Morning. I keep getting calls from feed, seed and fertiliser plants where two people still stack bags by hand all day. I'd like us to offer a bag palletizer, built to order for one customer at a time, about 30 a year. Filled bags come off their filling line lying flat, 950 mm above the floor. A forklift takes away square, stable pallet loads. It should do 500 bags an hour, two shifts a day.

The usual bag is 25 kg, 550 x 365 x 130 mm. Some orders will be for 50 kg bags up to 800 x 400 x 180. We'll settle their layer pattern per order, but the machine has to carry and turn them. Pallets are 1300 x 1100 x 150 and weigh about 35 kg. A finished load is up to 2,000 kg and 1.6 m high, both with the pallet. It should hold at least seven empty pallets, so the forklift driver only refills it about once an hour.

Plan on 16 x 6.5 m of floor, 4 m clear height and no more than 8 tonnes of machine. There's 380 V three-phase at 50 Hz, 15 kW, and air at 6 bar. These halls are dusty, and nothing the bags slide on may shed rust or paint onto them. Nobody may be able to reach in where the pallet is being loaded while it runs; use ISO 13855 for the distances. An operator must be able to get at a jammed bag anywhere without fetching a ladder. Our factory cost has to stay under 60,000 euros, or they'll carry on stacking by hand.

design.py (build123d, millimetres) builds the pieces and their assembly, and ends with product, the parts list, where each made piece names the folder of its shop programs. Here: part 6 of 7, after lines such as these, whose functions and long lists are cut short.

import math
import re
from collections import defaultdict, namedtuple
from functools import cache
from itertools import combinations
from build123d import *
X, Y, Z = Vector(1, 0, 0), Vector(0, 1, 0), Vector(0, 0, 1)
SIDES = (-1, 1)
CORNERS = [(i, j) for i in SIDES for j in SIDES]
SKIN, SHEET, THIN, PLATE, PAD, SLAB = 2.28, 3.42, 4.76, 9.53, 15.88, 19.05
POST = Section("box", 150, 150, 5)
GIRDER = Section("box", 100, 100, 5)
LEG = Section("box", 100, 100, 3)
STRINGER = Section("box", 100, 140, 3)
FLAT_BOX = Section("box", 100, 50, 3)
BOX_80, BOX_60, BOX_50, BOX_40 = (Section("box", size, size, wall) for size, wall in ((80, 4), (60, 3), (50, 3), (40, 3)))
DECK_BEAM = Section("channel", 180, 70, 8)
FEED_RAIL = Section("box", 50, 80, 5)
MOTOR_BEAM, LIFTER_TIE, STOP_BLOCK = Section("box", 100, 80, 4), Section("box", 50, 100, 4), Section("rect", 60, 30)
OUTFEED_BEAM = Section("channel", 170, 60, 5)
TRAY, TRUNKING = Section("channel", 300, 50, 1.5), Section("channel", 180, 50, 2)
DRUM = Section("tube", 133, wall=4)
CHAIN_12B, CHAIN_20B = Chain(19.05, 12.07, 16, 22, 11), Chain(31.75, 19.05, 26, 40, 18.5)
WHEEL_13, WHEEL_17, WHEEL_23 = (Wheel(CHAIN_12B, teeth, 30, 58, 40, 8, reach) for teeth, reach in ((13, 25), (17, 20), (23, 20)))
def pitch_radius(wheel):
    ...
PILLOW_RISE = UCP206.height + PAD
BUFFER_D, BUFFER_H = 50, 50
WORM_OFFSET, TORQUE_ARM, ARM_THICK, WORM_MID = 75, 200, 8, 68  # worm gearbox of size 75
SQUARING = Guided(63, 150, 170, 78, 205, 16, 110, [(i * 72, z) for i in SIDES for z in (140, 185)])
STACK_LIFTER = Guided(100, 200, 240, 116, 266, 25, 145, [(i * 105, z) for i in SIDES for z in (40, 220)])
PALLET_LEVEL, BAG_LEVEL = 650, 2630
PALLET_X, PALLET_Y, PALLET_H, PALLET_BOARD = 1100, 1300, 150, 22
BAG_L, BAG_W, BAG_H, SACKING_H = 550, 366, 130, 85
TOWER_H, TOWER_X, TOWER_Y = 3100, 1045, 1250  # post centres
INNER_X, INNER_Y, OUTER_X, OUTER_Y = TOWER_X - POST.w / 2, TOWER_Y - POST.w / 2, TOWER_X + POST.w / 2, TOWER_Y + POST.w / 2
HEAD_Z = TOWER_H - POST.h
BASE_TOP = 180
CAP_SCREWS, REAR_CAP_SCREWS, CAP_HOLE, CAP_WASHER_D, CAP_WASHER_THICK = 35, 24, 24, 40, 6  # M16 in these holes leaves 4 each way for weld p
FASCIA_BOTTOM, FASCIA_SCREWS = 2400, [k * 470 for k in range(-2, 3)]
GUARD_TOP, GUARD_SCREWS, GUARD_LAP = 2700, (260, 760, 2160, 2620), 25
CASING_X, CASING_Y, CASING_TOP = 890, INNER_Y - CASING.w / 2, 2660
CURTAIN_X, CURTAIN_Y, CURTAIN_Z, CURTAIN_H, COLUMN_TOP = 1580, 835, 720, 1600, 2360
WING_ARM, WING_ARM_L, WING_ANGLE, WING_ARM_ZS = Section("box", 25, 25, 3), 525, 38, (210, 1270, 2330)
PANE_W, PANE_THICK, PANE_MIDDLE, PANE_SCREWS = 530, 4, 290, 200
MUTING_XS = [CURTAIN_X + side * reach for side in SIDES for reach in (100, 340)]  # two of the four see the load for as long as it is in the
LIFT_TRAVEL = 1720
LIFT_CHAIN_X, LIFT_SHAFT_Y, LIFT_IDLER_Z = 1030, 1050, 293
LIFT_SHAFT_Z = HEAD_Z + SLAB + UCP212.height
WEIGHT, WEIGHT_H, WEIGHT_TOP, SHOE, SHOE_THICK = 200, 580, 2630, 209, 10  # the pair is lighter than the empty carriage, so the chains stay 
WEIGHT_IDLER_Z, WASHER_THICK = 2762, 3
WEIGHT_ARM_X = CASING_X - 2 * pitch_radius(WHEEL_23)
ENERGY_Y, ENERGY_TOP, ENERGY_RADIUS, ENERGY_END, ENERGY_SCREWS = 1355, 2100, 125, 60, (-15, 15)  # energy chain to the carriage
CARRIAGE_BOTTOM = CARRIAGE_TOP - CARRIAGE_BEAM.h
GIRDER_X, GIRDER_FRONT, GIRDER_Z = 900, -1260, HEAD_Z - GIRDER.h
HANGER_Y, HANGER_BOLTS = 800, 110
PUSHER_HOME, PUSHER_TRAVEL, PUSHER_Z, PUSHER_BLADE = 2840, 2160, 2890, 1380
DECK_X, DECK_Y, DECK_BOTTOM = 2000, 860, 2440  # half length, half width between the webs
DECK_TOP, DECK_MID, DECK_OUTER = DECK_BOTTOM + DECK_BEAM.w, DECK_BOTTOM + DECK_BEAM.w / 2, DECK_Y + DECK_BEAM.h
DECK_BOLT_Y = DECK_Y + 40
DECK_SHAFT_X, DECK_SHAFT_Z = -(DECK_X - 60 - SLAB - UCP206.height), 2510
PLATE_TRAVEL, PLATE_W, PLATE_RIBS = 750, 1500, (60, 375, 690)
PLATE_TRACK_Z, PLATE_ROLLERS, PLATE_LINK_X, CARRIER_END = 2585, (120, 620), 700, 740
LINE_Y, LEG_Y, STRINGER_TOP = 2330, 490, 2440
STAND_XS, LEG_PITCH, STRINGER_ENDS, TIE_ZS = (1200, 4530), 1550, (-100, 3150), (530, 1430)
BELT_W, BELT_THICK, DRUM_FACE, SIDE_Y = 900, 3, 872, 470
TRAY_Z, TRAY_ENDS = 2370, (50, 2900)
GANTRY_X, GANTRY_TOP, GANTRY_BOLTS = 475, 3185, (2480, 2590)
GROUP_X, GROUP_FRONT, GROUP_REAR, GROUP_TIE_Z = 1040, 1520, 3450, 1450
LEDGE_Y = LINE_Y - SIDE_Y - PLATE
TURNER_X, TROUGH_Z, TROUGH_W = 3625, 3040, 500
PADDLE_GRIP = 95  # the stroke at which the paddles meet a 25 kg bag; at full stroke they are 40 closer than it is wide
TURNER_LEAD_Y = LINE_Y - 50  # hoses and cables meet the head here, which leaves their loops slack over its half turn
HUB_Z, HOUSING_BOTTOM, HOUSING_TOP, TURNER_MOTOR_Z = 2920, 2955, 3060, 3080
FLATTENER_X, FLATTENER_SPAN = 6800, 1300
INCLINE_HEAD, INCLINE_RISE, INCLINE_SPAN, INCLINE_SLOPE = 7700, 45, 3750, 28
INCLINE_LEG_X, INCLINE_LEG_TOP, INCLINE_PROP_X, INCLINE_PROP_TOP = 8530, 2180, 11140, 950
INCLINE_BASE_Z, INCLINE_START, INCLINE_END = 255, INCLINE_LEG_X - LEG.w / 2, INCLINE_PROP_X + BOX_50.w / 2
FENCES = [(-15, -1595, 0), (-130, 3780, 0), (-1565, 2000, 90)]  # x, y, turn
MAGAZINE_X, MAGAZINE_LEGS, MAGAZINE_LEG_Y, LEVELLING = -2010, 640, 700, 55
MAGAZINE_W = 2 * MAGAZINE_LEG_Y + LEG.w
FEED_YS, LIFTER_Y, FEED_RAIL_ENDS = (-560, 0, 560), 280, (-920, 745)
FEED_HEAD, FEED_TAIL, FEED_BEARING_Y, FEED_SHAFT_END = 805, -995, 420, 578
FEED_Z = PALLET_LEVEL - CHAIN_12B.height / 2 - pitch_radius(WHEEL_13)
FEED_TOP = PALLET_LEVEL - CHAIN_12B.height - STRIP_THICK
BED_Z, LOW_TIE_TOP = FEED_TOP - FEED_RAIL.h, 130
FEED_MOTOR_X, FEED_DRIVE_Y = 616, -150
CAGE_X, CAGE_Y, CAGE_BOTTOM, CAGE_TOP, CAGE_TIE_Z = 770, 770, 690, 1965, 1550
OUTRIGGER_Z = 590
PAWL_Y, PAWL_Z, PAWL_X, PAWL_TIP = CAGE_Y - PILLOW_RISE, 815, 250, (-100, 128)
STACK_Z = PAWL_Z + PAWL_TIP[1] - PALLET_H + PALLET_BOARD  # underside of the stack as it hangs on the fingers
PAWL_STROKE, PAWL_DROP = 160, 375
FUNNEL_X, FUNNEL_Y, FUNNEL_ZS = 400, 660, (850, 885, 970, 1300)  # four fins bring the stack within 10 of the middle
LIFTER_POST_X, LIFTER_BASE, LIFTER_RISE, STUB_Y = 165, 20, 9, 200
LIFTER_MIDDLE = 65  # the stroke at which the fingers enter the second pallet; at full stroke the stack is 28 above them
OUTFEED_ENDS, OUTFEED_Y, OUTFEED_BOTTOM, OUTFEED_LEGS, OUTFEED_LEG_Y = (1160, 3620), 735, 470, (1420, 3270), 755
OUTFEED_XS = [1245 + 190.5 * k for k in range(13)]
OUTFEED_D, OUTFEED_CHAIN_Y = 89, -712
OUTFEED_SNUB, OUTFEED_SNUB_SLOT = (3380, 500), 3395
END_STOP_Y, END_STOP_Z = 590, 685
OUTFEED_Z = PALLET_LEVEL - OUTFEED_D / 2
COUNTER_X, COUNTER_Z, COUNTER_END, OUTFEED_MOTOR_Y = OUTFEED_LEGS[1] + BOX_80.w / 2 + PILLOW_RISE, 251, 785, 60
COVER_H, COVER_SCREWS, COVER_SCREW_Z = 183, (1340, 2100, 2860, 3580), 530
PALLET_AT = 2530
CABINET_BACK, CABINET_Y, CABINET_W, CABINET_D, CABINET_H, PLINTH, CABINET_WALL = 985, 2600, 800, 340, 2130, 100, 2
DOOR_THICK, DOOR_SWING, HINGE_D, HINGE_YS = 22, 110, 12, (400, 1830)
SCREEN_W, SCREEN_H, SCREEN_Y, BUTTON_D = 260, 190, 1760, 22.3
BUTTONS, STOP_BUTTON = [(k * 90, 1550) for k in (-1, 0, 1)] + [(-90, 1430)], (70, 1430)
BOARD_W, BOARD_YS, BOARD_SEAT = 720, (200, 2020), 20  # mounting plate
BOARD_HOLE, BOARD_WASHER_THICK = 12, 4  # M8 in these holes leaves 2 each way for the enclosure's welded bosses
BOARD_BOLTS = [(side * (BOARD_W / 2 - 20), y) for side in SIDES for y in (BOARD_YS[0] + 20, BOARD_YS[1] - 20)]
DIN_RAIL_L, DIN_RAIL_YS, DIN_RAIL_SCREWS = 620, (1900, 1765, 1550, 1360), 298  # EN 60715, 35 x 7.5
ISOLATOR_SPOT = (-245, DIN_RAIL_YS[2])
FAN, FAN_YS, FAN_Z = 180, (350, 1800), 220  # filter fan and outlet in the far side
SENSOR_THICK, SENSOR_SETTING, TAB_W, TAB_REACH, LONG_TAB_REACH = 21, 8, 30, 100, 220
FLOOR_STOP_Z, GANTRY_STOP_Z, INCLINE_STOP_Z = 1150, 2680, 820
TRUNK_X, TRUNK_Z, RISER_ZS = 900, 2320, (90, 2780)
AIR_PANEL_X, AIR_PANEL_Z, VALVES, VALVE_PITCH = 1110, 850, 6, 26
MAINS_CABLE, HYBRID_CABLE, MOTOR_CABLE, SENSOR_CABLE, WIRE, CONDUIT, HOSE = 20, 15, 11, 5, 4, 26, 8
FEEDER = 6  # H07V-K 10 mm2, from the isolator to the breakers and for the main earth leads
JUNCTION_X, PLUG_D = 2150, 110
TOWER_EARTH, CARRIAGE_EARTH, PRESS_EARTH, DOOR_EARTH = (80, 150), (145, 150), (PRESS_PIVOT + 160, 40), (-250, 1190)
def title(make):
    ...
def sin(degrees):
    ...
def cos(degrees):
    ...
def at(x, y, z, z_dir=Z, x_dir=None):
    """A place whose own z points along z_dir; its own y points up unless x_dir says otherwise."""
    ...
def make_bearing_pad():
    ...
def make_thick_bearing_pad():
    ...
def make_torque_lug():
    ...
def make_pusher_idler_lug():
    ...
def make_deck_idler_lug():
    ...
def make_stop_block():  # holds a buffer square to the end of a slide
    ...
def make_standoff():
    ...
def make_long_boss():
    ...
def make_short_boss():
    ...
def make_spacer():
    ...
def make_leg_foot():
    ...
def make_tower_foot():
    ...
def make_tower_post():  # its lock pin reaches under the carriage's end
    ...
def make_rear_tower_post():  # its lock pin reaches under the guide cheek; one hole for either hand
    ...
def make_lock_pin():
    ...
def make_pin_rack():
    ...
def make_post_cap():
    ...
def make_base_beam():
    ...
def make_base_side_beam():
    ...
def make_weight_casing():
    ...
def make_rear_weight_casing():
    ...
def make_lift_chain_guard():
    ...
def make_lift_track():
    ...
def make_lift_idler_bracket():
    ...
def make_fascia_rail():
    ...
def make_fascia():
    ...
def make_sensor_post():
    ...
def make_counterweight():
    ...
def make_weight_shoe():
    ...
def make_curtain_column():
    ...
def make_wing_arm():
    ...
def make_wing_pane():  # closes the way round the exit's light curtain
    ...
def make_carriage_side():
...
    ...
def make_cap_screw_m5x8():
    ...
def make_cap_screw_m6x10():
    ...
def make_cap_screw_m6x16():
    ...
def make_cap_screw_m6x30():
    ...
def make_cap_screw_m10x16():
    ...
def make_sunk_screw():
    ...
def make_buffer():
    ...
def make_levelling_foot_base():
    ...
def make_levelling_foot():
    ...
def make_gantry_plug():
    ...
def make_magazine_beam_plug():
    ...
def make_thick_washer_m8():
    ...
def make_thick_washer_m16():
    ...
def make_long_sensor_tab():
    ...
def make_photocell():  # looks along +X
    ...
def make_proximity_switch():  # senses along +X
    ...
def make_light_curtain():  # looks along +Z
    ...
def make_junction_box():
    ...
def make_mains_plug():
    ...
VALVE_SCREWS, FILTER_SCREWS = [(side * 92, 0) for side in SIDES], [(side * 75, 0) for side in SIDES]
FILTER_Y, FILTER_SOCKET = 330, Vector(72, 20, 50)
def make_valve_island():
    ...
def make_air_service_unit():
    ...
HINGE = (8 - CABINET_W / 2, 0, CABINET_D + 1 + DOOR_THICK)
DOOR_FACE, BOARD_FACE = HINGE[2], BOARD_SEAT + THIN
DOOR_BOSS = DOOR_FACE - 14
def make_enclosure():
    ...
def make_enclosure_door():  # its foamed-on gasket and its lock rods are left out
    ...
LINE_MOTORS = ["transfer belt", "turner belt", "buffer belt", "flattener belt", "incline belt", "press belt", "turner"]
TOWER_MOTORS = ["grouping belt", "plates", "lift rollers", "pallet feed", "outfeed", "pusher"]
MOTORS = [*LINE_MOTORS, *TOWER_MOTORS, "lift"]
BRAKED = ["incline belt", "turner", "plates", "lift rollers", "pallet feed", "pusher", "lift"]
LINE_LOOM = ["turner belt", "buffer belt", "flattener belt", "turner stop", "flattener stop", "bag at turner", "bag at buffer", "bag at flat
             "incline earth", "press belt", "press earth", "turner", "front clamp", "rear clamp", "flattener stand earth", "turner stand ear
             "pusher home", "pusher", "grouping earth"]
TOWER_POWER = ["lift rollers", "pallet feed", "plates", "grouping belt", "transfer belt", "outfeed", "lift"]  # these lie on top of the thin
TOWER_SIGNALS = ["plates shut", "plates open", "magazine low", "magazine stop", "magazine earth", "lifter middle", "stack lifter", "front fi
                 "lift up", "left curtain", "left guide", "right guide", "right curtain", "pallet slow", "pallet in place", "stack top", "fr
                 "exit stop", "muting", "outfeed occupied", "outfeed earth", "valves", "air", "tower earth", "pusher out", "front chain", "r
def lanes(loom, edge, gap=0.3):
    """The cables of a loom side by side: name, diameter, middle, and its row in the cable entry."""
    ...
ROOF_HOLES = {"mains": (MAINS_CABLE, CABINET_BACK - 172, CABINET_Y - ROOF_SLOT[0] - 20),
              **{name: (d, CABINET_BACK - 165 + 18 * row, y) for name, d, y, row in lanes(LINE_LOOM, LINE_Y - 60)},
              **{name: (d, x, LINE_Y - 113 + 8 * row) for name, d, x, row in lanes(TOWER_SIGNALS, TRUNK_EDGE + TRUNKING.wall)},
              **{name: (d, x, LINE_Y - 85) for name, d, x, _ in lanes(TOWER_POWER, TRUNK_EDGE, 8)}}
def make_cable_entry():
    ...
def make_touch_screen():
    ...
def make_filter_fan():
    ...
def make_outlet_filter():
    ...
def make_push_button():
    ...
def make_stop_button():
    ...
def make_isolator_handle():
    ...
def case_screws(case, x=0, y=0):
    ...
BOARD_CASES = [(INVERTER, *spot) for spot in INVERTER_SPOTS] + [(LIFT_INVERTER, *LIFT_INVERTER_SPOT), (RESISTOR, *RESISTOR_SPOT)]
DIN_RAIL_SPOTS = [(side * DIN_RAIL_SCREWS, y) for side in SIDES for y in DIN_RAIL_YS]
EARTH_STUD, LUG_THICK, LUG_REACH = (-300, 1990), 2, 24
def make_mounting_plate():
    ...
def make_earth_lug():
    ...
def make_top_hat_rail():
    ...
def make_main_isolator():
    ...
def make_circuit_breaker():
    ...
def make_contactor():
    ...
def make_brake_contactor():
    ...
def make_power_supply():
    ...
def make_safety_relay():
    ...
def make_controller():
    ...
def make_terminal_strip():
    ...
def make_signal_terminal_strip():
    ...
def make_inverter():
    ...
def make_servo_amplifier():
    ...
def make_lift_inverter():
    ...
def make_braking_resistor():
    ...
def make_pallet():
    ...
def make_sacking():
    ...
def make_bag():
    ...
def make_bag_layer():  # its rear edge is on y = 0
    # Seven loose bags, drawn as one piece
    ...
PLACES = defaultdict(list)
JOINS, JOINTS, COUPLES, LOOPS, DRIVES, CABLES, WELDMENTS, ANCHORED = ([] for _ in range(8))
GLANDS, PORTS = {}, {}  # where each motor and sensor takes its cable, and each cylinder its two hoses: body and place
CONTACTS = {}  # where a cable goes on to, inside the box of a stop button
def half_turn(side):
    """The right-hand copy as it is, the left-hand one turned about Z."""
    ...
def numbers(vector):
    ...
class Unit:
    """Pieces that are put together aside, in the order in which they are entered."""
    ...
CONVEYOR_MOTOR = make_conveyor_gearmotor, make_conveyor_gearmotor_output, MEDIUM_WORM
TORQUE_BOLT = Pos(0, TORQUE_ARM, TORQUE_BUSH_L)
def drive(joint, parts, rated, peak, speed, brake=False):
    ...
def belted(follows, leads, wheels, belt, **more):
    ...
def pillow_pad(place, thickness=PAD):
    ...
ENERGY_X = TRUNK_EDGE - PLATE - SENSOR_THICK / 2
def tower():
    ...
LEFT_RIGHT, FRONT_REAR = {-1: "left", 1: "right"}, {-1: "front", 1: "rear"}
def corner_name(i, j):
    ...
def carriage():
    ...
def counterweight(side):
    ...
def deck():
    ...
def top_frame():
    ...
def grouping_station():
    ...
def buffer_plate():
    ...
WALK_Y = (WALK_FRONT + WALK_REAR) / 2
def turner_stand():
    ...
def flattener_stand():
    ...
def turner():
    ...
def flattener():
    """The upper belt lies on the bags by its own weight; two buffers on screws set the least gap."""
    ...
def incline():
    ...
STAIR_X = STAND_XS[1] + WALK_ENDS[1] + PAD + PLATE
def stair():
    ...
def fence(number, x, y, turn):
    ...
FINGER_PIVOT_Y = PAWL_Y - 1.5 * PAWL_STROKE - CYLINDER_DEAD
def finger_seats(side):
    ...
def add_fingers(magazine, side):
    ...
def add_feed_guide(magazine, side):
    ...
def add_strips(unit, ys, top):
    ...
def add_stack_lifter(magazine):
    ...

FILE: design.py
def magazine():
    unit = Unit("magazine", Pos(MAGAZINE_X, 0, 0))
    rows = (-MAGAZINE_LEGS, 0, MAGAZINE_LEGS)
    legs = [Pos(x, k * MAGAZINE_LEG_Y, 0) for x in rows for k in (-1, 0, 1) if x or k]
    beams = unit.weld(make_magazine_beam, *[at(x, -MAGAZINE_W / 2, BED_Z - FLAT_BOX.h / 2, Y) for x in rows if x])
    unit.weld(make_feed_rail, *[at(FEED_RAIL_ENDS[0], y, FEED_TOP - FEED_RAIL.h / 2, X) for y in FEED_YS])
    stubs = unit.weld(make_magazine_stub, *[at(0, side * STUB_Y, BED_Z - FLAT_BOX.h / 2, Y * side) for side in SIDES], way=-Z)
    unit.weld(make_magazine_leg, *[leg * Pos(0, 0, LEVELLING + PAD) for leg in legs], way=-Z)
    tie_z = LOW_TIE_TOP - FLAT_BOX.h / 2
    unit.weld(make_lifter_tie, at((LEG.w + LIFTER_TIE.w) / 2, -MAGAZINE_LEG_Y, LOW_TIE_TOP, Y), way=-Z)
    unit.weld(make_feed_motor_tie, at(MAGAZINE_LEGS, LEG.w / 2 - MAGAZINE_LEG_Y, tie_z, Y), way=-Z)
    unit.weld(make_leg_sole, *[leg * Pos(0, 0, LEVELLING) for leg in legs], way=-Z)
    motor_y = FEED_DRIVE_Y - HELICAL_NOSE
    unit.weld(make_feed_motor_base, at(FEED_MOTOR_X, motor_y, LOW_TIE_TOP, Z, -X), way=X)
    unit.weld(make_lifter_mount, at(LIFTER_FACE, 0, LIFTER_BASE, X), way=-Z)
    unit.weld(make_cylinder_lug, *[at(-FLAT_BOX.w / 2, side * FINGER_PIVOT_Y, PAWL_Z - PAWL_DROP, -X) for side in SIDES], way=-Z, travel=500)
    unit.weld(make_feed_idler_cheek, *[at(FEED_TAIL, y + WHEEL_13.reach + PLATE, FEED_Z, -Y) for y in FEED_YS], way=-X)
    seats = {side: at(FEED_HEAD, side * FEED_BEARING_Y, FEED_Z, Y) for side in SIDES}
    unit.weld(make_feed_bearing_arm, *[at(MAGAZINE_LEGS + FLAT_BOX.w / 2, side * FEED_BEARING_Y, FEED_Z - PILLOW_RISE - BOX_50.h / 2, X) for side in SIDES], way=X)
    unit.weld(make_bearing_pad, *map(pillow_pad, seats.values()))
    posts = (-CAGE_X, 0, CAGE_X)
    for side in SIDES:
        y = side * CAGE_TIE_Y
        unit.weld(make_outrigger_pad, *[at(x, side * RAIL_SIDE, OUTRIGGER_Z, Y * side, X if x > 0 else -X) for x in posts], way=Y * side)
        unit.weld(make_outrigger, *[at(x, side * OUTRIGGER_ROOT, OUTRIGGER_Z, Y * side) for x in posts], way=Y * side)
        unit.weld(make_post_stub, *[Pos(x, y, OUTRIGGER_TOP) for x in posts], way=Y * side)
        unit.weld(make_cage_post_cap, *[Pos(x, y, CAGE_BOTTOM - THIN) for x in posts], way=Y * side)
        unit.weld(make_cage_post, *[Pos(x, y, CAGE_BOTTOM) for x in posts], way=Y * side)
        unit.weld(make_cage_post_cap, *[Pos(x, y, CAGE_TOP) for x in posts])
        unit.weld(make_bearing_pad, *map(pillow_pad, finger_seats(side)), way=Y * -side)
        unit.weld(make_cage_tie, *[at(x + FLAT_BOX.w / 2, y, PAWL_Z, X) for x in posts[:2]], way=Y * side)
        unit.weld(make_funnel_fin, *[at(i * FUNNEL_X - side * PLATE / 2, y, PAWL_Z, X * side) for i in SIDES])
    unit.weld(make_cage_tie, *[at(x + FLAT_BOX.w / 2, CAGE_TIE_Y, CAGE_TIE_Z, X) for x in posts[:2]], way=Y)
    unit.sensor("magazine low", make_photocell, (TAB_REACH, CAGE_Y + FLAT_BOX.h + TAB_W / 2, STACK_Z + 2 * PALLET_H - PALLET_BOARD), Z, -Y, -X)
    switch_x = LIFTER_POST_X + 57
    unit.weld(make_sensor_stem, at(switch_x, 0, BED_Z, -Z), way=-Z, travel=600)
    unit.sensor("lifter middle", make_proximity_switch, (switch_x, PLATE / 2, MIDDLE_SWITCH_Z), Y, -X, Z)
    unit.stop_station("magazine stop", (-CAGE_X, CAGE_Y + FLAT_BOX.h, FLOOR_STOP_Z), Y)
    unit.bond("magazine", at(MAGAZINE_LEGS, MAGAZINE_W / 2, BASE_TOP, Y, -Z))
    unit.plug(make_magazine_beam_plug, stubs, MAGAZINE_W / 2 - STUB_Y)
    unit.plug(make_magazine_beam_plug, beams, 0, MAGAZINE_W)
    unit.screw(make_nut_m16, *[leg * at(0, 0, LEVELLING, -Z) for leg in legs])
    for leg in legs:
        base, _ = unit.step([unit.copy(make_levelling_foot_base, leg), unit.copy(make_levelling_foot, leg)], -Z)
        ANCHORED.append(base)
    add_strips(unit, FEED_YS, FEED_TOP)
    for side in SIDES:
        add_fingers(unit, side)
        add_feed_guide(unit, side)
    add_stack_lifter(unit)

    pinion = unit.helical_drive("pallet feed", make_feed_gearmotor, make_small_keyed_sprocket, WHEEL_13, at(FEED_MOTOR_X, motor_y, FEED_MOTOR_Z, Y), X, 100, 288, in_slots=True)
    cross, wheels = unit.aside("feed head shaft", "feed shaft"), {}
    main, = cross.put(make_feed_shaft, at(FEED_HEAD, 0, FEED_Z, Y))
    for y in (0, FEED_DRIVE_Y, FEED_YS[0], FEED_YS[2]):
        way = Y if y > 0 else -Y
        if abs(y) > FEED_BEARING_Y:
            cross.bearing(make_pillow_block, make_pillow_block_ring, seats[way.Y], ("frame", "feed shaft"), way)
        wheels[y] = cross.sprocket(make_small_sprocket, WHEEL_13, at(FEED_HEAD, y, FEED_Z, -way), main, way, 650)
    unit.fit(cross, X)
    unit.bolt_down(seats.values())
    unit.joint("feed shaft", "hinge", (FEED_HEAD, 0, FEED_Z), Y)
    chain = unit.chain(make_feed_drive_chain, (FEED_HEAD, FEED_DRIVE_Y, FEED_Z), (FEED_MOTOR_X, FEED_DRIVE_Y, FEED_MOTOR_Z), Y)
    belted("feed shaft", "pallet feed", (wheels[FEED_DRIVE_Y], pinion), chain)
    for k, y in enumerate(FEED_YS, 1):
        idler = unit.idler(f"feed idler {k}", make_feed_idler, make_feed_idler_axle, WHEEL_13, at(FEED_TAIL, y, FEED_Z, Y), Y, -X, PLATE)
        belted(f"feed idler {k}", "feed shaft", (idler, wheels[y]), unit.chain(make_feed_chain, (FEED_TAIL, y, FEED_Z), (0, y, FEED_Z), Y))
    return unit


def outfeed():
    unit = Unit("outfeed")
    unit.weld(make_outfeed_end, *[at(x, -OUTFEED_Y, OUTFEED_MID + 10, Y) for x in (OUTFEED_ENDS[0] + 15, OUTFEED_ENDS[1] - 15)])
    for side, make in zip(SIDES, (make_front_outfeed_beam, make_rear_outfeed_beam)):
        unit.weld(make, at(OUTFEED_ENDS[0], side * OUTFEED_Y, OUTFEED_MID, X, Z * -side), way=Y * side)
        unit.weld(make_spacer, *[at(x, side * (OUTFEED_Y + OUTFEED_BEAM.wall), COVER_SCREW_Z, Y * side) for x in COVER_SCREWS], way=Y * side)
    legs = [Pos(x, side * OUTFEED_LEG_Y, 0) for x in OUTFEED_LEGS for side in SIDES]
    unit.weld(make_outfeed_leg, *[leg * Pos(0, 0, PLATE) for leg in legs], way=-Z)
    for z in (OUTFEED_TIE_Z, 45):
        unit.weld(make_outfeed_tie, *[at(x, BOX_80.w / 2 - OUTFEED_LEG_Y, z, Y) for x in OUTFEED_LEGS], way=-Z, travel=500)
    ANCHORED.extend(unit.weld(make_leg_foot, *[leg * Rot(0, 0, 90) for leg in legs], way=-Z))
    seats = {side: at(COUNTER_X, side * OUTFEED_LEG_Y, COUNTER_Z, Y, Z) for side in SIDES}
    unit.weld(make_bearing_pad, *map(pillow_pad, seats.values()), way=X)
    unit.weld(make_torque_lug, at(COUNTER_X - PILLOW_RISE, OUTFEED_MOTOR_Y, COUNTER_Z + TORQUE_ARM, -Y), way=X, travel=150)
    unit.weld(make_outfeed_snub_bracket, at(OUTFEED_TIE_X, OUTFEED_CHAIN_Y + WHEEL_13.reach + PAD, OUTFEED_TIE_Z, -Y))
    stops = [at(OUTFEED_ENDS[1], side * END_STOP_Y, END_STOP_Z, -X) for side in SIDES]
    unit.weld(make_pallet_stop, *[stop * Pos(0, 0, -PAD) for stop in stops], way=X)
    unit.bond("outfeed", at(OUTFEED_LEGS[0], OUTFEED_LEG_Y + BOX_80.h / 2, BASE_TOP, Y, -Z))
    for k, x in enumerate(MUTING_XS, 1):
        point = (x - SENSOR_THICK / 2, OUTFEED_Y + 30, OUTFEED_BOTTOM + OUTFEED_BEAM.w + LONG_TAB_REACH)
        unit.sensor(f"muting {k}", make_photocell, point, X, -Y, -Z, seat=make_long_sensor_tab)
    unit.sensor("outfeed box", make_junction_box, (JUNCTION_X, -OUTFEED_LEG_Y, OUTFEED_BOTTOM - PLATE), -Z, X, X)
    point = (PALLET_AT + PALLET_X / 2 - 40, OUTFEED_Y + 30, OUTFEED_BOTTOM + OUTFEED_BEAM.w + LONG_TAB_REACH)
    unit.sensor("outfeed occupied", make_photocell, point, X, -Y, -Z, seat=make_long_sensor_tab)  # looks at the lowest layer, above the fork openings

    cross = unit.aside("countershaft", "outfeed")
    main, = cross.put(make_countershaft, at(COUNTER_X, 0, COUNTER_Z, Y))
    motor = at(COUNTER_X, OUTFEED_MOTOR_Y, COUNTER_Z, Y)
    drive("outfeed", cross.worm_drive("outfeed", CONVEYOR_MOTOR, motor, ("frame", "outfeed"), travel=800), 60, 120, 390)
    pinion = cross.sprocket(make_small_sprocket, WHEEL_13, at(COUNTER_X, OUTFEED_CHAIN_Y, COUNTER_Z, Y), main, -Y)
    for side in SIDES:
        cross.bearing(make_pillow_block, make_pillow_block_ring, seats[side], ("frame", "outfeed"), Y * side)
    unit.fit(cross, X, 700)
    unit.bolt_down(seats.values())
    unit.screw(make_bolt_m12x30, motor * TORQUE_BOLT)
    unit.joint("outfeed", "hinge", (COUNTER_X, 0, COUNTER_Z), Y)
    snub = unit.idler("outfeed snub idler", make_feed_idler, make_feed_idler_axle, WHEEL_13, at(OUTFEED_SNUB[0], OUTFEED_CHAIN_Y, OUTFEED_SNUB[1], Y), Y, Z)
    rollers = {}
    for k, x in enumerate(OUTFEED_XS, 1):
        name, place = f"outfeed roller {k}", at(x, 0, OUTFEED_Z, Y)
        rollers[name], _ = unit.step([unit.copy(make_outfeed_roller, place, name), unit.copy(make_outfeed_roller_axle, place)])
        unit.joint(name, "hinge", place.position, Y)
    unit.screw(make_bolt_m12x25, *[at(x, side * (OUTFEED_Y + OUTFEED_BEAM.wall), OUTFEED_Z, Y * side) for x in OUTFEED_XS for side in SIDES])
    unit.screw(make_buffer, *stops)
    chain = unit.wrap(make_outfeed_chain, at(0, OUTFEED_CHAIN_Y, 0, -Y))
    belted("outfeed snub idler", "outfeed", (snub, pinion), chain, crossed=True)
    for name, roller in rollers.items():
        belted(name, "outfeed", (roller, pinion), chain)
    outer = OUTFEED_Y + OUTFEED_BEAM.h
    cover = unit.aside("outfeed chain cover")
    cover.weld(make_front_outfeed_cover, at(OUTFEED_ENDS[0], -outer, OUTFEED_BOTTOM, -Y))
    cover.weld(make_chain_hood, at(OUTFEED_ENDS[1], -outer, OUTFEED_BOTTOM + OUTFEED_BEAM.w + CHAIN_HOOD.h, -X, Y), way=Y)
    unit.fit(cover, -Y)
    unit.put(make_rear_outfeed_cover, at(OUTFEED_ENDS[0], outer + SKIN, OUTFEED_BOTTOM, -Y), way=Y)
    unit.screw(make_cap_screw_m6x10, *[at(x, side * (outer + SKIN), COVER_SCREW_Z, Y * side) for x in COVER_SCREWS for side in SIDES])
    return unit


def exit_guard(side):
    """A column for the light curtain close beside the outfeed, and a clear wing from it back to the tower."""
    unit = Unit(f"{FRONT_REAR[side]} exit guard", Pos(CURTAIN_X, side * CURTAIN_Y, 0))
    along, out = Vector(-cos(WING_ANGLE), side * sin(WING_ANGLE)), Vector(sin(WING_ANGLE), side * cos(WING_ANGLE))
    ANCHORED.extend(unit.weld(make_leg_foot, Pos(0, 0, 0)))
    column = unit.weld(make_curtain_column, Pos(0, 0, PLATE))
    unit.weld(make_wing_arm, *[at(-BOX_50.w / 2, 0, z, along, out) for z in WING_ARM_ZS], way=-X)
    unit.sensor(f"{FRONT_REAR[side]} curtain", make_light_curtain, (0, -side * (BOX_50.h / 2 + PLATE), CURTAIN_Z), Y * -side, Z, -Z, (0, CURTAIN_H))
    if side < 0:
        unit.stop_station("exit stop", (BOX_50.w / 2, 0, FLOOR_STOP_Z), X)
    unit.plug(make_gantry_plug, column, COLUMN_TOP - PLATE)
    pane = at(*(Vector(-BOX_50.w / 2, 0, BASE_TOP) + along * PANE_MIDDLE + out * WING_ARM.w / 2), out)
    unit.screw(make_wing_pane, pane)
    unit.screw(make_cap_screw_m5x8, *[pane * Pos(i * PANE_SCREWS, z - BASE_TOP, PANE_THICK) for i in SIDES for z in WING_ARM_ZS])
    return unit


def palletizer():
    """Sets the units up on site; gives the order of assembly."""
    site = Unit("site")
    site.joint("lift", "slide", (0, 0, PALLET_LEVEL), Z, range=[0, LIFT_TRAVEL])
    frame, idlers = tower()
    site.fit(frame)
    site.fit(carriage(), travel=TOWER_H)
    weights = {side: counterweight(side) for side in SIDES}
    for weight, _ in weights.values():  # each stands on a lock pin until its chain is on
        site.fit(weight, travel=1200)
    site.fit(grouping_station(), Y)
    head, wheels = top_frame()
    head.fit(deck(), -Z, 700)
    for girder, side in CORNERS:
        bolts = [Pos(girder * GIRDER_X + side * HANGER_BOLTS, j * DECK_BOLT_Y, DECK_TOP + PAD) for j in SIDES]
        head.screw(make_bolt_m12x40, *bolts, travel=60, then=[X * side * (140 if side == girder else 360), Z * 800])
        head.screw(make_nylon_insert_nut_m12, *[bolt * at(0, 0, -PAD - DECK_BEAM.wall, -Z) for bolt in bolts], travel=40)
    site.fit(head, travel=800)
    seats = [Pos(i * TOWER_X + u * CAP_SCREWS, j * TOWER_Y + v * CAP_SCREWS, HEAD_Z + POST.wall) for i, j in CORNERS for u, v in CORNERS]
    seats += [Pos(i * GROUP_X + j * REAR_CAP_SCREWS, GROUP_REAR, GIRDER_Z + GIRDER.wall) for i, j in CORNERS]
    site.screw(make_thick_washer_m16, *seats, travel=200)
    site.screw(make_bolt_m16x30, *[seat * Pos(0, 0, CAP_WASHER_THICK) for seat in seats], travel=200)
    for side, (weight, anchor) in weights.items():
        JOINS.append([site.wrap(make_weight_chain, Pos(side * CASING_X, side * CASING_Y, WEIGHT_TOP + CHAIN_BOLT_PIN), weight.body), anchor, "linked"])
    for i, j in CORNERS:
        chain = site.chain(make_rear_lift_chain if j > 0 else make_front_lift_chain, (i * LIFT_CHAIN_X, j * LIFT_SHAFT_Y, LIFT_IDLER_Z), (i * LIFT_CHAIN_X, j * LIFT_SHAFT_Y, LIFT_SHAFT_Z), X)
        belted(corner_name(i, j), f"{FRONT_REAR[j]} lift shaft", (idlers[i, j], wheels[i, j]), chain)
    site.fit(buffer_plate(), [Z * 150, Y * 650, X * 2500])
    site.screw(make_sunk_screw, *[Pos(x, y, DECK_TOP + THIN) for x, y in BUFFER_PLATE_SPOTS])
    site.put(make_fascia, at(0, 10 - OUTER_Y, FASCIA_BOTTOM, -Y), way=-Y)
    site.screw(make_cap_screw_m6x10, *[at(x, 10 - OUTER_Y - SKIN, z, -Y) for x in FASCIA_SCREWS for z in (FASCIA_BOTTOM + 22, HEAD_Z - 22)])
    for side in SIDES:
        guard = half_turn(side) * at(-OUTER_X - SKIN, -INNER_Y - GUARD_LAP, BASE_TOP, X)
        site.put(make_lift_chain_guard, guard, way=X * -side)
        site.screw(make_cap_screw_m5x8, *[guard * at(0, z - BASE_TOP, 0, -Z) for z in GUARD_SCREWS])
    site.fit(cabinet(), [X * -600, Y * 1500])
    site.fit(outfeed(), X, 1000)
    for side in SIDES:
        site.fit(exit_guard(side), [X * 20, Y * (100 * side), X * 2600])
    site.fit(turner_stand(), X, 1500)
    site.fit(flattener_stand(), X, 600)
    site.fit(turner(), travel=1000)
    site.fit(flattener(), travel=1000)
    site.screw(make_cap_screw_m10x16, *[at(x + i * GANTRY_X, LINE_Y + j * (SIDE_Y + PLATE + BOX_50.wall), z, Y * j) for x in (TURNER_X, FLATTENER_X) for i, j in CORNERS for z in GANTRY_BOLTS])
    site.fit(incline(), X)
    site.fit(stair(), -Y, 700)
    site.screw(make_bolt_m12x25, *[at(STAIR_X, WALK_Y + y, WALK_MID + z, X) for y, z in STAIR_BOLTS])
    for number, place in enumerate(FENCES, 1):
        site.fit(fence(number, *place), (-Y, Y, -X)[number - 1], 2000)
    site.fit(magazine(), -X, 1000)
    add_work(site)
    add_cables(site)
    return site.steps


def copies(make):
    placed = [place * make() for place in PLACES[title(make)]]
    for number, copy in enumerate(placed, 1):
        copy.label = f"{title(make)}-{number}"
    return placed


def seams(assembly):
    """MAG fillet welds: in each weldment, every two members that meet along a seam."""
    shapes = {copy.label: copy for copy in assembly.children}
    boxes = {name: shapes[name].bounding_box(optimal=False) for members in WELDMENTS for name in members}
    welds = []
    for members in WELDMENTS:
        for a, b in combinations(members, 2):
            shared = [min(p1, q1) - max(p0, q0) for p0, p1, q0, q1 in zip(boxes[a].min, boxes[a].max, boxes[b].min, boxes[b].max)]
            if min(shared) > -0.5 and sorted(shared)[1] > 2 and shapes[a].distance_to(shapes[b]) < 0.21:
                welds.append([a, b, "weld"])
    return welds


AIR_PANEL = at(AIR_PANEL_X, OUTER_Y + PLATE, AIR_PANEL_Z, Y)
CABINET = at(CABINET_BACK, CABINET_Y, 0, -X)
EARTH_WIRE = "green plastic"
DEVICES = {}  # in the cabinet: x, y and height of each


def add_valves(unit):
    for make, place, screws in ((make_valve_island, AIR_PANEL, VALVE_SCREWS), (make_air_service_unit, AIR_PANEL * Pos(0, FILTER_Y, 0), FILTER_SCREWS)):
        unit.screw(make, place)
        unit.screw(make_cap_screw_m6x30, *[place * Pos(x, y, SENSOR_THICK) for x, y in screws])


RAIL_DEVICES = [
    {"terminals": (make_terminal_strip, 0, 64)},
    {"signal terminals": (make_signal_terminal_strip, 0, 80)},
    {"isolator": (make_main_isolator, ISOLATOR_SPOT[0], 100), "contactor 1": (make_contactor, -165, 115), "contactor 2": (make_contactor, -100, 115),
     **{f"breaker {k + 1}": (make_circuit_breaker, 60 * k - 20, 85) for k in range(3)}, "supply": (make_power_supply, 210, 125)},
    {"controller": (make_controller, -100, 100), "safety relay": (make_safety_relay, 120, 100),
     "brake contactor 1": (make_brake_contactor, 200, 80), "brake contactor 2": (make_brake_contactor, 255, 80)},
]


def control_board():
    unit = Unit("control board", CABINET)
    unit.put(make_mounting_plate, Pos(0, 0, BOARD_SEAT))
    rails = unit.put(make_top_hat_rail, *[Pos(0, y, BOARD_FACE) for y in DIN_RAIL_YS])
    unit.put(make_earth_lug, Pos(*EARTH_STUD, BOARD_FACE))
    unit.screw(make_cap_screw_m6x16, Pos(*EARTH_STUD, BOARD_FACE + LUG_THICK))
    unit.screw(make_nut_m6, at(*EARTH_STUD, BOARD_SEAT, -Z))
    unit.screw(make_cap_screw_m4x10, *[Pos(x, y, BOARD_FACE + 1) for x, y in DIN_RAIL_SPOTS])
    for rail, y, row in zip(rails, DIN_RAIL_YS, RAIL_DEVICES):
        for name, (make, x, height) in row.items():
            JOINS.append([*unit.put(make, Pos(x, y, BOARD_FACE)), rail, "snap"])
            DEVICES[name] = x, y, height
    special = {"turner": make_servo_amplifier, "lift": make_lift_inverter, "resistor": make_braking_resistor}
    for name, (case, x, y) in zip([*MOTORS, "resistor"], BOARD_CASES):
        unit.put(special.get(name, make_inverter), Pos(x, y, BOARD_FACE))
        DEVICES[name] = x, y, case.h
    unit.screw(make_cap_screw_m4x10, *[Pos(*spot, BOARD_FACE + 4) for row in BOARD_CASES for spot in case_screws(*row)], travel=250)
    return unit


def cabinet():
    unit = Unit("cabinet", CABINET)
    shell, = unit.put(make_enclosure, Pos(0, 0, 0))
    ANCHORED.append(shell)
    unit.joint("cabinet door", "hinge", HINGE, -Y, range=[0, DOOR_SWING], lifts_off=True, after={"layer": 0})
    unit.fit(control_board(), travel=600)
    unit.screw(make_thick_washer_m8, *[Pos(x, y, BOARD_FACE) for x, y in BOARD_BOLTS], travel=500)
    unit.screw(make_bolt_m8x25, *[Pos(x, y, BOARD_FACE + BOARD_WASHER_THICK) for x, y in BOARD_BOLTS], travel=500)
    for make, y in zip((make_filter_fan, make_outlet_filter), FAN_YS):
        JOINS.append([*unit.screw(make, at(-CABINET_W / 2, y, FAN_Z, -X)), shell, "snap"])
    JOINS.append([*unit.put(make_cable_entry, Pos(0, 0, 0), way=Y, travel=60), shell, "snap"])
    leaf = unit.aside("door leaf", "cabinet door")
    door, = leaf.put(make_enclosure_door, Pos(0, 0, 0))
    leaf.earth("door earth", at(*DOOR_EARTH, DOOR_BOSS, -Z, -X))
    unit.fit(leaf, [Y * 32, Z * 300])
    for make, spots in ((make_touch_screen, [(0, SCREEN_Y)]), (make_push_button, BUTTONS), (make_stop_button, [STOP_BUTTON]), (make_isolator_handle, [ISOLATOR_SPOT])):
        JOINS.extend([name, door, "snap"] for name in unit.put(make, *[Pos(x, y, DOOR_FACE) for x, y in spots], body="cabinet door"))
    return unit


LAYER_REAR = PUSHER_HOME - BLADE.h / 2 - 0.1
LOADING_HEIGHT = LIFT_TRAVEL - 40
LAYER_DROP = BAG_LEVEL - (PALLET_LEVEL + LOADING_HEIGHT + PALLET_H + SACKING_H)


def add_work(site):
    pallet, = site.put(make_pallet, Pos(PALLET_AT, 0, PALLET_LEVEL), body="pallet")
    JOINS.append([*site.put(make_sacking, Pos(PALLET_AT, 0, PALLET_LEVEL + PALLET_H), body="pallet"), pallet, "rests"])
    site.joint("pallet", "slide", (PALLET_AT, 0, PALLET_LEVEL), X, on="lift", range=[-PALLET_AT, OUTFEED_ENDS[1] - BUFFER_H - PALLET_X / 2 - PALLET_AT], loose=True)
    site.put(make_bag_layer, Pos(0, LAYER_REAR, BAG_LEVEL), travel=900, body="layer")
    site.joint("layer", "slide", (0, LAYER_REAR, BAG_LEVEL), Z, on="pusher", range=[-LAYER_DROP - LOADING_HEIGHT, 0], loose=True,
               after={"pusher": PUSHER_TRAVEL, "plates": PLATE_TRAVEL})
    site.put(make_bag, Pos(TURNER_X, LINE_Y, BAG_LEVEL), way=Y, travel=1000, body="bag")
    site.joint("bag", "slide", (TURNER_X, LINE_Y, BAG_LEVEL), Y, on="turner", range=[0, TURNER_X + BAG_W], loose=True, after={"turner": 90, "pusher": PUSHER_TRAVEL})


# ---------------------------------------------------------------- cables and hoses

def rounded(body, corners, radius):
    """The points and directions of a run through these corners."""
    corners = [b for a, b in zip([None, *corners], corners) if a is None or (b - a).length > 0.5]
    points = []
    for k, (a, b) in enumerate(zip(corners, corners[1:])):
        way, cut = (b - a).normalized(), min(radius, 0.48 * (b - a).length)
        points += [[body, numbers(end), numbers(way)] for end in (a + way * (cut if k else 0), b - way * (cut if k < len(corners) - 2 else 0))]
    return points


def cable(d, start, moves, end, finish="black rubber", radius=None):
    """A cable between two terminals. A move is (axis, coordinate), a bare axis to come level with the far terminal,
    a point, or (body, point) for a free loop over to another body."""
    (body, first), (far_body, last) = start, end
    goal, radius = (last * Pos(0, 0, 5 * d)).position, radius or 4 * d
    corners, through = [first.position, (first * Pos(0, 0, 5 * d)).position], []
    for move in moves:
        here = corners[-1]
        if isinstance(move, Vector):
            corners.append(here + move * (goal - here).dot(move))
        elif isinstance(move[0], Vector):
            corners.append(here + move[0] * (move[1] - here.dot(move[0])))
        elif isinstance(move[0], str):
            through += rounded(body, corners, radius)
            body, corners = move[0], [Vector(move[1])]
        else:
            corners.append(Vector(move))
    through += rounded(body, [*corners, goal, last.position], radius)
    through[-1][0] = far_body
    CABLES.append({"d": d, "finish": finish, "through": through})


def terminal(device, side=1, shift=0):
    """On the top (1) or the bottom (-1) of a device in the cabinet."""
    x, y, height = DEVICES[device]
    return "frame", CABINET * at(x + shift, y + side * height / 2, BOARD_FACE + (32 if device.endswith("terminals") else 50), Y * side)


def shifted(end, x, y):
    return end[0], end[1] * Pos(x, y, 0)

def wire_cabinet():
    def wire(start, end, d=WIRE, side=1):
        lane = len(CABLES) % 12
        cable(d, start, [(Y, CABINET_Y - side * (DIN_RAIL_L / 2 + 12 + 3 * lane)), Z, X, Y], end)

    supply = [("isolator", "contactor 1"), ("isolator", "supply"), ("contactor 1", "contactor 2"), ("supply", "controller"), ("supply", "safety relay"),
              ("safety relay", "contactor 1"), ("safety relay", "contactor 2"), ("breaker 3", "lift"), ("lift", "resistor")]
    supply += [("contactor 2", f"breaker {k}") for k in (1, 2, 3)]
    supply += [("breaker 3", "brake contactor 1"), ("brake contactor 1", "brake contactor 2"), ("safety relay", "controller")]
    supply += [("safety relay", f"brake contactor {k}") for k in (1, 2)] + [("brake contactor 2", name) for name in BRAKED]
    supply += [("breaker 1", name) for name in LINE_MOTORS] + [("breaker 2", name) for name in TOWER_MOTORS]
    for source, load in supply:
        mains = all(name.startswith(("isolator", "contactor", "breaker")) for name in (source, load))
        wire(terminal(source, -1, -6), terminal(load), FEEDER if mains else WIRE, side=-1)
    for first, shifts in (("controller", (20, 28)), ("safety relay", (-18, -26))):  # fieldbus and safe torque off, each from drive to drive
        for before, name in zip([first, *MOTORS], MOTORS):
            wire(terminal(before, 1, shifts[0]), terminal(name, 1, shifts[1]))
    for k, name in enumerate(MOTORS):
        wire(terminal(name, -1, 10), terminal("terminals", -1, 270 - 14 * k))
    for shift, name in ((-100, "controller"), (-150, "supply"), (-200, "safety relay")):
        wire(terminal(name, -1), terminal("signal terminals", -1, shift))
    cable(FEEDER, terminal("isolator", 1, -30), [(Y, CABINET_Y + BOARD_W / 2), Z], terminal("terminals", -1, -270), EARTH_WIRE)
    cable(FEEDER, terminal("terminals", 1, -220), [Z], ("frame", CABINET * Pos(*EARTH_STUD, BOARD_FACE) * at(LUG_REACH, 0, 3, X)), EARTH_WIRE)
    fan = CABINET * at(32 - CABINET_W / 2, FAN_YS[0] + FAN / 2 - 6, FAN_Z, X)
    cable(WIRE, terminal("supply", -1, 10), [Y, Z, X], ("frame", fan))
    hinge = CABINET * Pos(HINGE[0] + 70, 0, 0)
    strap = (hinge * Pos(0, DOOR_EARTH[1], DOOR_BOSS - 30)).position
    cable(WIRE, terminal("terminals", -1, -250), [(Y, strap.Y), (X, CABINET_BACK - 230), Z, ("cabinet door", strap), X], GLANDS["door earth"], EARTH_WIRE)
    for source, x, y, deep in (("controller", 0, SCREEN_Y, 30), *[("controller", *spot, 45) for spot in BUTTONS], ("safety relay", *STOP_BUTTON, 45)):
        loop = hinge * Pos(0, DOOR_EARTH[1] - 40, DOOR_FACE - deep - 5 * WIRE)
        cable(WIRE, terminal(source, -1, 6), [(Y, hinge.position.Y), (X, CABINET_BACK - 220), (Z, loop.position.Z), ("cabinet door", loop.position), Y, Z],
              ("cabinet door", CABINET * at(x, y, DOOR_FACE - deep, -Z)))


def energy_loop():
    """Down beside the riser, round, and up into the carriage's bracket."""
    low, inner = GUIDE_BEAM_Z - ENERGY_END, ENERGY_X - 2 * ENERGY_RADIUS
    points = [("frame", ENERGY_X, ENERGY_TOP - ENERGY_END / 2, -Z), ("lift", ENERGY_X, low, -Z), ("lift", ENERGY_X - ENERGY_RADIUS, low - ENERGY_RADIUS, -X),
              ("lift", inner, low, Z), ("lift", inner, GUIDE_BEAM_Z - ENERGY_END / 2, Z)]
    return [[body, [x, ENERGY_Y, z], numbers(way)] for body, x, z, way in points]


def add_cables(site):
    wire_cabinet()
    field_cables = LINE_LOOM + TOWER_POWER + TOWER_SIGNALS
    power = [name for name in field_cables if name in MOTORS or name.endswith("earth")]
    strips = {"terminals": power, "signal terminals": [name for name in field_cables if name not in power]}
    clamps = {name: terminal(strip, 1, -x) for strip, loom in strips.items() for name, _, x, _ in lanes(loom, 35 - DIN_RAIL_L / 2, 7)}
    roof, tray, under, riser = CABINET_H + 100, TRAY_Z + 8, STRINGER_BOTTOM - 30, OUTER_Y + 9
    behind, front = LINE_Y + LEG_Y + STRINGER.w / 2 + 12, LINE_Y - LEG_Y - STRINGER.w / 2 - 12

    def field(name, moves, end):
        """From its terminal strip up through its grommet in the roof."""
        d, x, y = ROOF_HOLES[name]
        rise = [] if name in power else [(X, CABINET_BACK - 110)]
        cable(d, clamps[name], [*rise, (Z, CABINET_H - 70), (x, y, CABINET_H - 60), *moves], end, EARTH_WIRE if name.endswith("earth") else "black rubber")
        if name in CONTACTS:
            CABLES[-1]["through"][-1][1] = numbers(CONTACTS[name])

    def drop(x, side):
        """Out of the tray and under a stringer."""
        return [(X, x), (Z, TRAY_Z + TRAY.h + 25), (Y, LINE_Y + side * (TRAY.w / 2 + 60)), (Z, under), (Y, behind if side > 0 else front)]

    def line(name, *moves, in_tray=True):
        trunk = [(X, STAND_XS[0] - 20), (Z, tray)] if in_tray else []
        field(name, [(Z, roof), *trunk, *moves], GLANDS[name])

    def tower_loom(name, *moves, end=None, leaves=None):
        layer = 16 if name in TOWER_POWER else 5
        field(name, [(Z, TRUNK_Z + layer), (Y, leaves or OUTER_Y + layer), *moves], end or GLANDS[name])

    def entry(name):
        return GLANDS[name][1].position

    for name in ("turner belt", "buffer belt", "flattener belt"):
        line(name, *drop(entry(name).X - 5 * MOTOR_CABLE, -1), Z)
    for name in ("bag at turner", "bag at buffer", "bag at flattener"):
        line(name, *drop(entry(name).X + 230, 1), (Z, STRINGER_TOP), X, Z)
    line("incline belt", *drop(INCLINE_HEAD - 200, 1), X, Y)
    line("press belt", *drop(FLATTENER_X + GANTRY_X, 1), (Z, GANTRY_UNDER + 20), (X, FLATTENER_X - GANTRY_X + 100), ("flattener gap", entry("press belt") + Z * 70))
    line("press earth", *drop(FLATTENER_X + GANTRY_X + 12, 1), (Z, PIVOT_Z + 160), ("flattener gap", entry("press earth") + Z * 60))
    line("turner", *drop(TURNER_X + GANTRY_X + 10, 1), (Z, GANTRY_UNDER - 20), X, (Y, LINE_Y + 400), Z)
    for name in ("bag at transfer", "row complete"):
        line(name, (Z, STRINGER_TOP - 12), (Y, behind - 50), (Z, STRINGER_TOP + 12), X, Y, in_tray=False)
    line("pusher home", (Z, STRINGER_TOP - 12), Y, X, in_tray=False)
    line("pusher", (Z, STRINGER_TOP - 12), Y, X, in_tray=False)
    line("grouping earth", Y, X, in_tray=False)
    for name in ("turner stand earth", "flattener stand earth"):
        line(name, *drop(entry(name).X, 1))
    for name in ("turner stop", "flattener stop"):
        line(name, *drop(entry(name).X, -1), (Z, STRINGER_TOP + 20))
    line("incline earth", *drop(INCLINE_HEAD - 180, 1), X, Y)
    line("incline stop", *drop(INCLINE_HEAD - 170, 1), (X, INCLINE_LEG_X + LEG.w / 2 + 5), (Y, LINE_Y + INCLINE_BASE_Y + 90), (Z, INCLINE_BASE_Z),
         (Y, LINE_Y + INCLINE_BASE_Y + 38), (X, INCLINE_PROP_X - 45), Y, X)
    for k, name in enumerate(("rear clamp", "front clamp")):
        step = 20 + (SENSOR_CABLE + 1) * k
        line(name, *drop(TURNER_X + GANTRY_X + 25 + step, 1), (Z, TROUGH_Z - 12), (X, TURNER_X + step), (Y, LINE_Y + 170),
             ("turner", (TURNER_X + 100 + step, TURNER_LEAD_Y, TROUGH_Z - 30)), (Y, LINE_Y - 90), (Z, HUB_Z + 60), X, Z, Y)

    floor, channel, rail = RISER_ZS[0] - 40, DECK_Y + 30, GIRDER_X + GIRDER.w / 2 + 10
    left, right = [(Z, floor), (X, -OUTER_X - 22)], [(Z, floor), (X, OUTER_X + 10)]
    to_front = [*right, (Y, 15 - INNER_Y), (Z, BASE_TOP + 12)]
    tower_loom("transfer belt", Z, leaves=entry("transfer belt").Y)
    tower_loom("grouping belt", (Z, STRINGER_TOP + 12), X, leaves=LEDGE_Y - 10)
    tower_loom("plates", (Z, DECK_MID), (X, PLATE_LINK_X - 20), (Y, channel), (Z, DECK_BOTTOM + 16), (X, -DECK_X - 35), (Y, -DECK_OUTER - 10), (Z, DECK_BOTTOM - 45),
               (X, DECK_SHAFT_X + 110), Y, Z, leaves=riser + 65)
    for name in ("plates shut", "plates open"):
        tower_loom(name, (Z, DECK_MID - 40), (X, PLATE_LINK_X), (Y, DECK_OUTER + 6), X, Z, leaves=riser + 65)
    tower_loom("lift rollers", (Z, ENERGY_TOP + 150), X, Y, end=GLANDS["riser end"], leaves=riser + 65)
    cable(HYBRID_CABLE, GLANDS["carriage end"], [(Y, CASING_Y), (Z, CARRIAGE_BOTTOM - 15), Y, X], GLANDS["lift rollers"])
    on_carriage = CABLES.pop()["through"]
    CABLES[-1]["through"] += energy_loop() + on_carriage
    CABLES.append({"d": SENSOR_THICK, "finish": "black plastic", "through": energy_loop()})
    cable(WIRE, shifted(GLANDS["lift rollers"], -25, 0), [X, Z], GLANDS["carriage earth"], EARTH_WIRE)
    tower_loom("pallet feed", *left, Y, X)
    tower_loom("magazine low", *left, (Y, CAGE_Y - 150), (Z, BED_Z + 10), (X, MAGAZINE_X + 80), Y)
    tower_loom("lifter middle", *left, (Y, LIFTER_Y), X, Z)
    tower_loom("magazine stop", *left, (Y, MAGAZINE_W / 2 + 8), (X, MAGAZINE_X - MAGAZINE_LEGS), (Z, BED_Z), X, Y)
    tower_loom("magazine earth", *left, Y, X)
    for name, side in (("stack lifter", 1), ("rear fingers", 1), ("front fingers", -1)):
        tower_loom(name, *left, (Y, side * (LIFTER_Y + 10)), X, Y, Z)
    for name in ("front curtain", "rear curtain"):
        tower_loom(name, *right, (Y, math.copysign(CURTAIN_Y + 35, entry(name).Y)), (X, CURTAIN_X + 30), (Y, math.copysign(CURTAIN_Y - 15, entry(name).Y)), Z, Y)
    tower_loom("exit stop", *right, (Y, -CURTAIN_Y - 42), X, Y)
    for name in ("left curtain", "right curtain"):
        tower_loom(name, (Z, floor), X, Y)
    tower_loom("outfeed earth", *right, Y, X)
    tower_loom("right guide", Z, (X, OUTER_X + 16), Y, X)
    tower_loom("left guide", (Z, GIRDER_Z - 40), (X, rail), (Z, HEAD_Z + 30), (X, -OUTER_X - 16), Z, Y, X)
    for name, rise in (("front chain", (Z, HEAD_Z + 4)), ("rear chain", Z)):
        tower_loom(name, (Z, GIRDER_Z - 22), (X, rail), Y, rise, X)
    tower_loom("tower earth", Z, (Y, riser + 65), X)
    for name in ("lift down", "lift up"):
        tower_loom(name, (Z, floor), (X, -OUTER_X - 8), (Y, TOWER_Y), Z, X)
    for name in ("pallet slow", "pallet in place"):
        tower_loom(name, *to_front, (X, entry(name).X + 28), (Y, -TOWER_Y - 25), Z, X)
    tower_loom("stack top", *to_front, (X, INNER_X - 10), Y, (Z, FASCIA_BOTTOM - 20), X)
    for name, across in (("outfeed", 30), ("outfeed occupied", 15), ("muting", 5)):
        tower_loom(name, (Z, floor), X, end=shifted(GLANDS["tower box"], across, 0))
    for name, place in (("valves", at(60, -40, 10, -Y)), ("air", at(*(FILTER_SOCKET + Y * FILTER_Y), X))):
        tower_loom(name, Z, (Y, riser + 65), X, end=("frame", AIR_PANEL * place))
    tower_loom("pusher out", (Z, GIRDER_Z - 15), (X, rail), Y, Z)
    tower_loom("lift", (Z, GIRDER_Z - 50), (X, INNER_X + 40), (Z, TOWER_H + 25), (Y, TOWER_Y), X, Z)

    box, edge, sag = GLANDS["outfeed box"], -OUTFEED_LEG_Y, OUTFEED_BOTTOM - 140
    across = [(Z, 40), (Y, edge + 130), (Z, sag), (OUTFEED_LEGS[0] + 150, edge + 80, sag)]
    cable(CONDUIT, shifted(GLANDS["tower box"], -22, 28), [*across, (JUNCTION_X - 330, edge, sag)], (box[0], Pos(0, 0, -18) * box[1]), radius=200)
    cable(CONDUIT, shifted(GLANDS["tower box"], 8, 28), [*across, (JUNCTION_X - 150, edge, sag + 15), (JUNCTION_X + 100, edge + 60, sag - 70)],
          GLANDS["outfeed"], radius=200)
    cable(SENSOR_CABLE, (box[0], box[1] * at(0, 18, -80, -Z)), [(JUNCTION_X + 350, edge + 100, sag + 20), (entry("outfeed occupied").X, OUTFEED_Y + 85, sag), Z], GLANDS["outfeed occupied"])
    for k in range(1, len(MUTING_XS) + 1):
        name, lane = f"muting {k}", (SENSOR_CABLE + 1) * k
        cable(SENSOR_CABLE, shifted(box, 10 + lane, 0), [(Y, OUTFEED_Y - 60 + lane), (Z, OUTFEED_BOTTOM + 5), X, (Z, OUTFEED_BOTTOM - 15), Y], GLANDS[name])

    plug = at(CABINET_BACK - 100, CABINET_Y + CABINET_W / 2 + 150, PLUG_D / 2, Y)
    site.put(make_mains_plug, plug)
    cable(MAINS_CABLE, terminal("isolator"), [(X, ROOF_HOLES["mains"][1]), (Z, CABINET_H - 130), (Y, ROOF_HOLES["mains"][2]), (Z, roof),
                                              (Y, CABINET_Y + CABINET_W / 2 + 50), (Z, 400), (plug.position.X, plug.position.Y - 100, 200)], ("frame", plug * Rot(0, 180, 0)))

    for valve, name in enumerate(("right guide", "left guide", "rear clamp", "rear fingers", "stack lifter", "front fingers")):
        for port, end in enumerate(PORTS[name]):
            step, beside = (HOSE + 1) * port, (HOSE + 1) * (2 * valve + port - 6)
            up_post = [(Z, AIR_PANEL_Z + 520 + 30 * valve + step), (X, TOWER_X + 50 - 30 * valve + step), (Y, riser)]
            to_guide = [(Z, GIRDER_Z - 30 + step), (X, math.copysign(OUTER_X + 16, end[1].position.X)), Y, X]
            to_magazine = [(Z, floor + 20 + beside), (X, 0), (Y, riser + 4), (X, -OUTER_X - 14), (Y, RAIL_SIDE + 10 + beside), (X, MAGAZINE_X + MAGAZINE_LEGS),
                           (Z, BED_Z - FLAT_BOX.h - 8), (X, MAGAZINE_X + 70 + beside), (Y, end[1].position.Y or FINGER_PIVOT_Y - 50), (X, MAGAZINE_X - 115), Z]
            hanging = [(Z, 310), (X, MAGAZINE_X), (Z, BED_Z - FLAT_BOX.h - 8)] if port else []
            moves = {"right guide": [*up_post, *to_guide],
                     "left guide": [*up_post, (Z, HEAD_Z + 50 + step), (X, -TOWER_X - step), *to_guide],
                     "rear clamp": [(Z, under - 20), (Y, LINE_Y - 130 + step), (X, STAND_XS[0]), (Z, tray), *drop(TURNER_X + GANTRY_X + 25 + step, 1), (Z, TROUGH_Z - 12),
                                    (X, TURNER_X + step), (Y, LINE_Y + 170), ("turner", (TURNER_X + 100 + step, TURNER_LEAD_Y, TROUGH_Z - 30)),
                                    (Y, LINE_Y - 120), Z, Y],
                     "front fingers": [*to_magazine[:-4], (X, MAGAZINE_X + MAGAZINE_LEGS - 80 - step), (Y, step - RAIL_SIDE), to_magazine[-4], Y, *hanging, *to_magazine[-2:]]}
            start = AIR_PANEL * Pos((valve - 2.5) * VALVE_PITCH + 10 * port - 5, 50 * port - 25, SENSOR_THICK + 40)
            cable(HOSE, ("frame", start), moves.get(name, to_magazine), end, "black plastic")
    for side, start, end in zip((1, -1), PORTS["rear clamp"], PORTS["front clamp"]):
        cable(HOSE, start, [(X, TURNER_X + side * 75), Y], end, "black plastic")
    cable(HOSE, ("frame", AIR_PANEL * at(-62, FILTER_Y, 45, -X)), [X, Z], ("frame", AIR_PANEL * at(-102, 25, 10, -X)), "black plastic")

    for side in SIDES:  # the two weight chains on their pitch lines, where the idlers' teeth pass through them; drawn round
        y, radius = side * CASING_Y, pitch_radius(WHEEL_23)
        CABLES.append({"d": CHAIN_12B.roller, "finish": "blackened steel", "through": [
            ["lift", [side * WEIGHT_ARM_X, y, WEIGHT_ARM_TOP + CHAIN_BOLT_H], [0, 0, 1]],
            *[["frame", [side * (WEIGHT_IDLER_X - radius * cos(a)), y, WEIGHT_IDLER_Z + radius * sin(a)], [side * sin(a), 0, cos(a)]] for a in range(0, 181, 45)],
            [f"{FRONT_REAR[side]} counterweight", [side * CASING_X, y, WEIGHT_TOP + CHAIN_BOLT_PIN + CHAIN_12B.pitch + CHAIN_PIN_D / 2], [0, 0, -1]]]})


def working_cycle():
    """The pallet comes in and rises, a bag is turned, the layer is pushed on, squared and let down, and the magazine parts its stack."""
    bag_run = TURNER_X - STAND_XS[0] - BAG_L / 2  # it waits on the transfer belt until the pusher is back
    pallet_turn, lift_turn, belt_turn = (math.degrees(2 * run / d) for run, d in ((-PALLET_AT, OUTFEED_D), (-PALLET_AT, DRUM.w), (bag_run, DRUM.w)))
    belts = {name: -belt_turn if name == "press belt" else belt_turn for name in LINE_MOTORS + TOWER_MOTORS if name.endswith("belt")}

    def both(name, value, sides=FRONT_REAR):
        return {f"{side} {name}": value for side in sides.values()}

    return [
        {"move": {"pallet": -PALLET_AT, "outfeed": pallet_turn, "lift rollers": lift_turn, **both("clamp", PADDLE_GRIP), "stack lifter": STACK_LIFTER.stroke}, "seconds": 1.5},
        {"move": {"lift": LOADING_HEIGHT, "pusher": PUSHER_TRAVEL, "turner": 90, **both("fingers", PAWL_STROKE)}, "seconds": 2},
        {"move": {**both("guide", SQUARING.stroke, LEFT_RIGHT), **both("clamp", 0), "stack lifter": LIFTER_MIDDLE}, "seconds": 0.5},
        {"move": {"plates": PLATE_TRAVEL, **both("fingers", 0)}, "seconds": 0.7},
        {"move": {"layer": -LAYER_DROP, "stack lifter": 0}, "seconds": 0.3},
        {"move": {"lift": 0, "layer": -LAYER_DROP - LOADING_HEIGHT, "bag": bag_run, **belts, **both("guide", 0, LEFT_RIGHT)}, "seconds": 2},
        {"move": {"plates": 0, "pallet feed": 720}, "seconds": 0.7},
    ]


if __name__ == "__main__":
    order = palletizer()
    assembly = Compound(children=[
        *copies(make_bearing_pad),  # Bearing pad
        *copies(make_thick_bearing_pad),  # Thick bearing pad
        *copies(make_torque_lug),  # Torque lug
        *copies(make_pusher_idler_lug),  # Pusher idler lug
        *copies(make_deck_idler_lug),  # Deck idler lug
        *copies(make_stop_block),  # Stop block
        *copies(make_standoff),  # Standoff
        *copies(make_long_boss),  # Long boss
        *copies(make_short_boss),  # Short boss
        *copies(make_spacer),  # Spacer
        *copies(make_leg_foot),  # Leg foot
        *copies(make_tower_foot),  # Tower foot
        *copies(make_tower_post),  # Tower post
        *copies(make_rear_tower_post),  # Rear tower post
        *copies(make_lock_pin),  # Lock pin
        *copies(make_pin_rack),  # Pin rack
        *copies(make_post_cap),  # Post cap
        *copies(make_base_beam),  # Base beam
        *copies(make_base_side_beam),  # Base side beam
        *copies(make_weight_casing),  # Weight casing
        *copies(make_rear_weight_casing),  # Rear weight casing
        *copies(make_lift_chain_guard),  # Lift chain guard
        *copies(make_lift_track),  # Lift track
        *copies(make_lift_idler_bracket),  # Lift idler bracket
        *copies(make_fascia_rail),  # Fascia rail
        *copies(make_fascia),  # Fascia
        *copies(make_sensor_post),  # Sensor post
        *copies(make_counterweight),  # Counterweight
        *copies(make_weight_shoe),  # Weight shoe
        *copies(make_curtain_column),  # Curtain column
        *copies(make_wing_arm),  # Wing arm
        *copies(make_wing_pane),  # Wing pane
        *copies(make_carriage_side),  # Carriage side
        *copies(make_carriage_end),  # Carriage end
        *copies(make_anchor_plate),  # Anchor plate
        *copies(make_jack_lug),  # Jack lug
        *copies(make_transfer_bracket),  # Transfer bracket
        *copies(make_snub_stub),  # Snub stub
        *copies(make_snub_plate),  # Snub plate
        *copies(make_bearing_strip),  # Bearing strip
        *copies(make_truss_post),  # Truss post
        *copies(make_truss_tie),  # Truss tie
        *copies(make_keel_beam),  # Keel beam
        *copies(make_guide_arm),  # Guide arm
        *copies(make_weight_arm),  # Weight arm
        *copies(make_guide_beam),  # Guide beam
        *copies(make_guide_beam_flange),  # Guide beam flange
        *copies(make_guide_cheek),  # Guide cheek
        *copies(make_lift_roller_tube),  # Lift roller tube
        *copies(make_roller_end),  # Roller end
        *copies(make_roller_journal),  # Roller journal
        *copies(make_sprocket_journal),  # Sprocket journal
        *copies(make_helical_base),  # Helical base
        *copies(make_pallet_guide),  # Pallet guide
        *copies(make_pallet_guide_arm),  # Pallet guide arm
        *copies(make_keeper_arm),  # Keeper arm
        *copies(make_chain_keeper),  # Chain keeper
        *copies(make_top_beam),  # Top beam
        *copies(make_top_beam_end),  # Top beam end
        *copies(make_top_side_beam),  # Top side beam
        *copies(make_girder),  # Girder
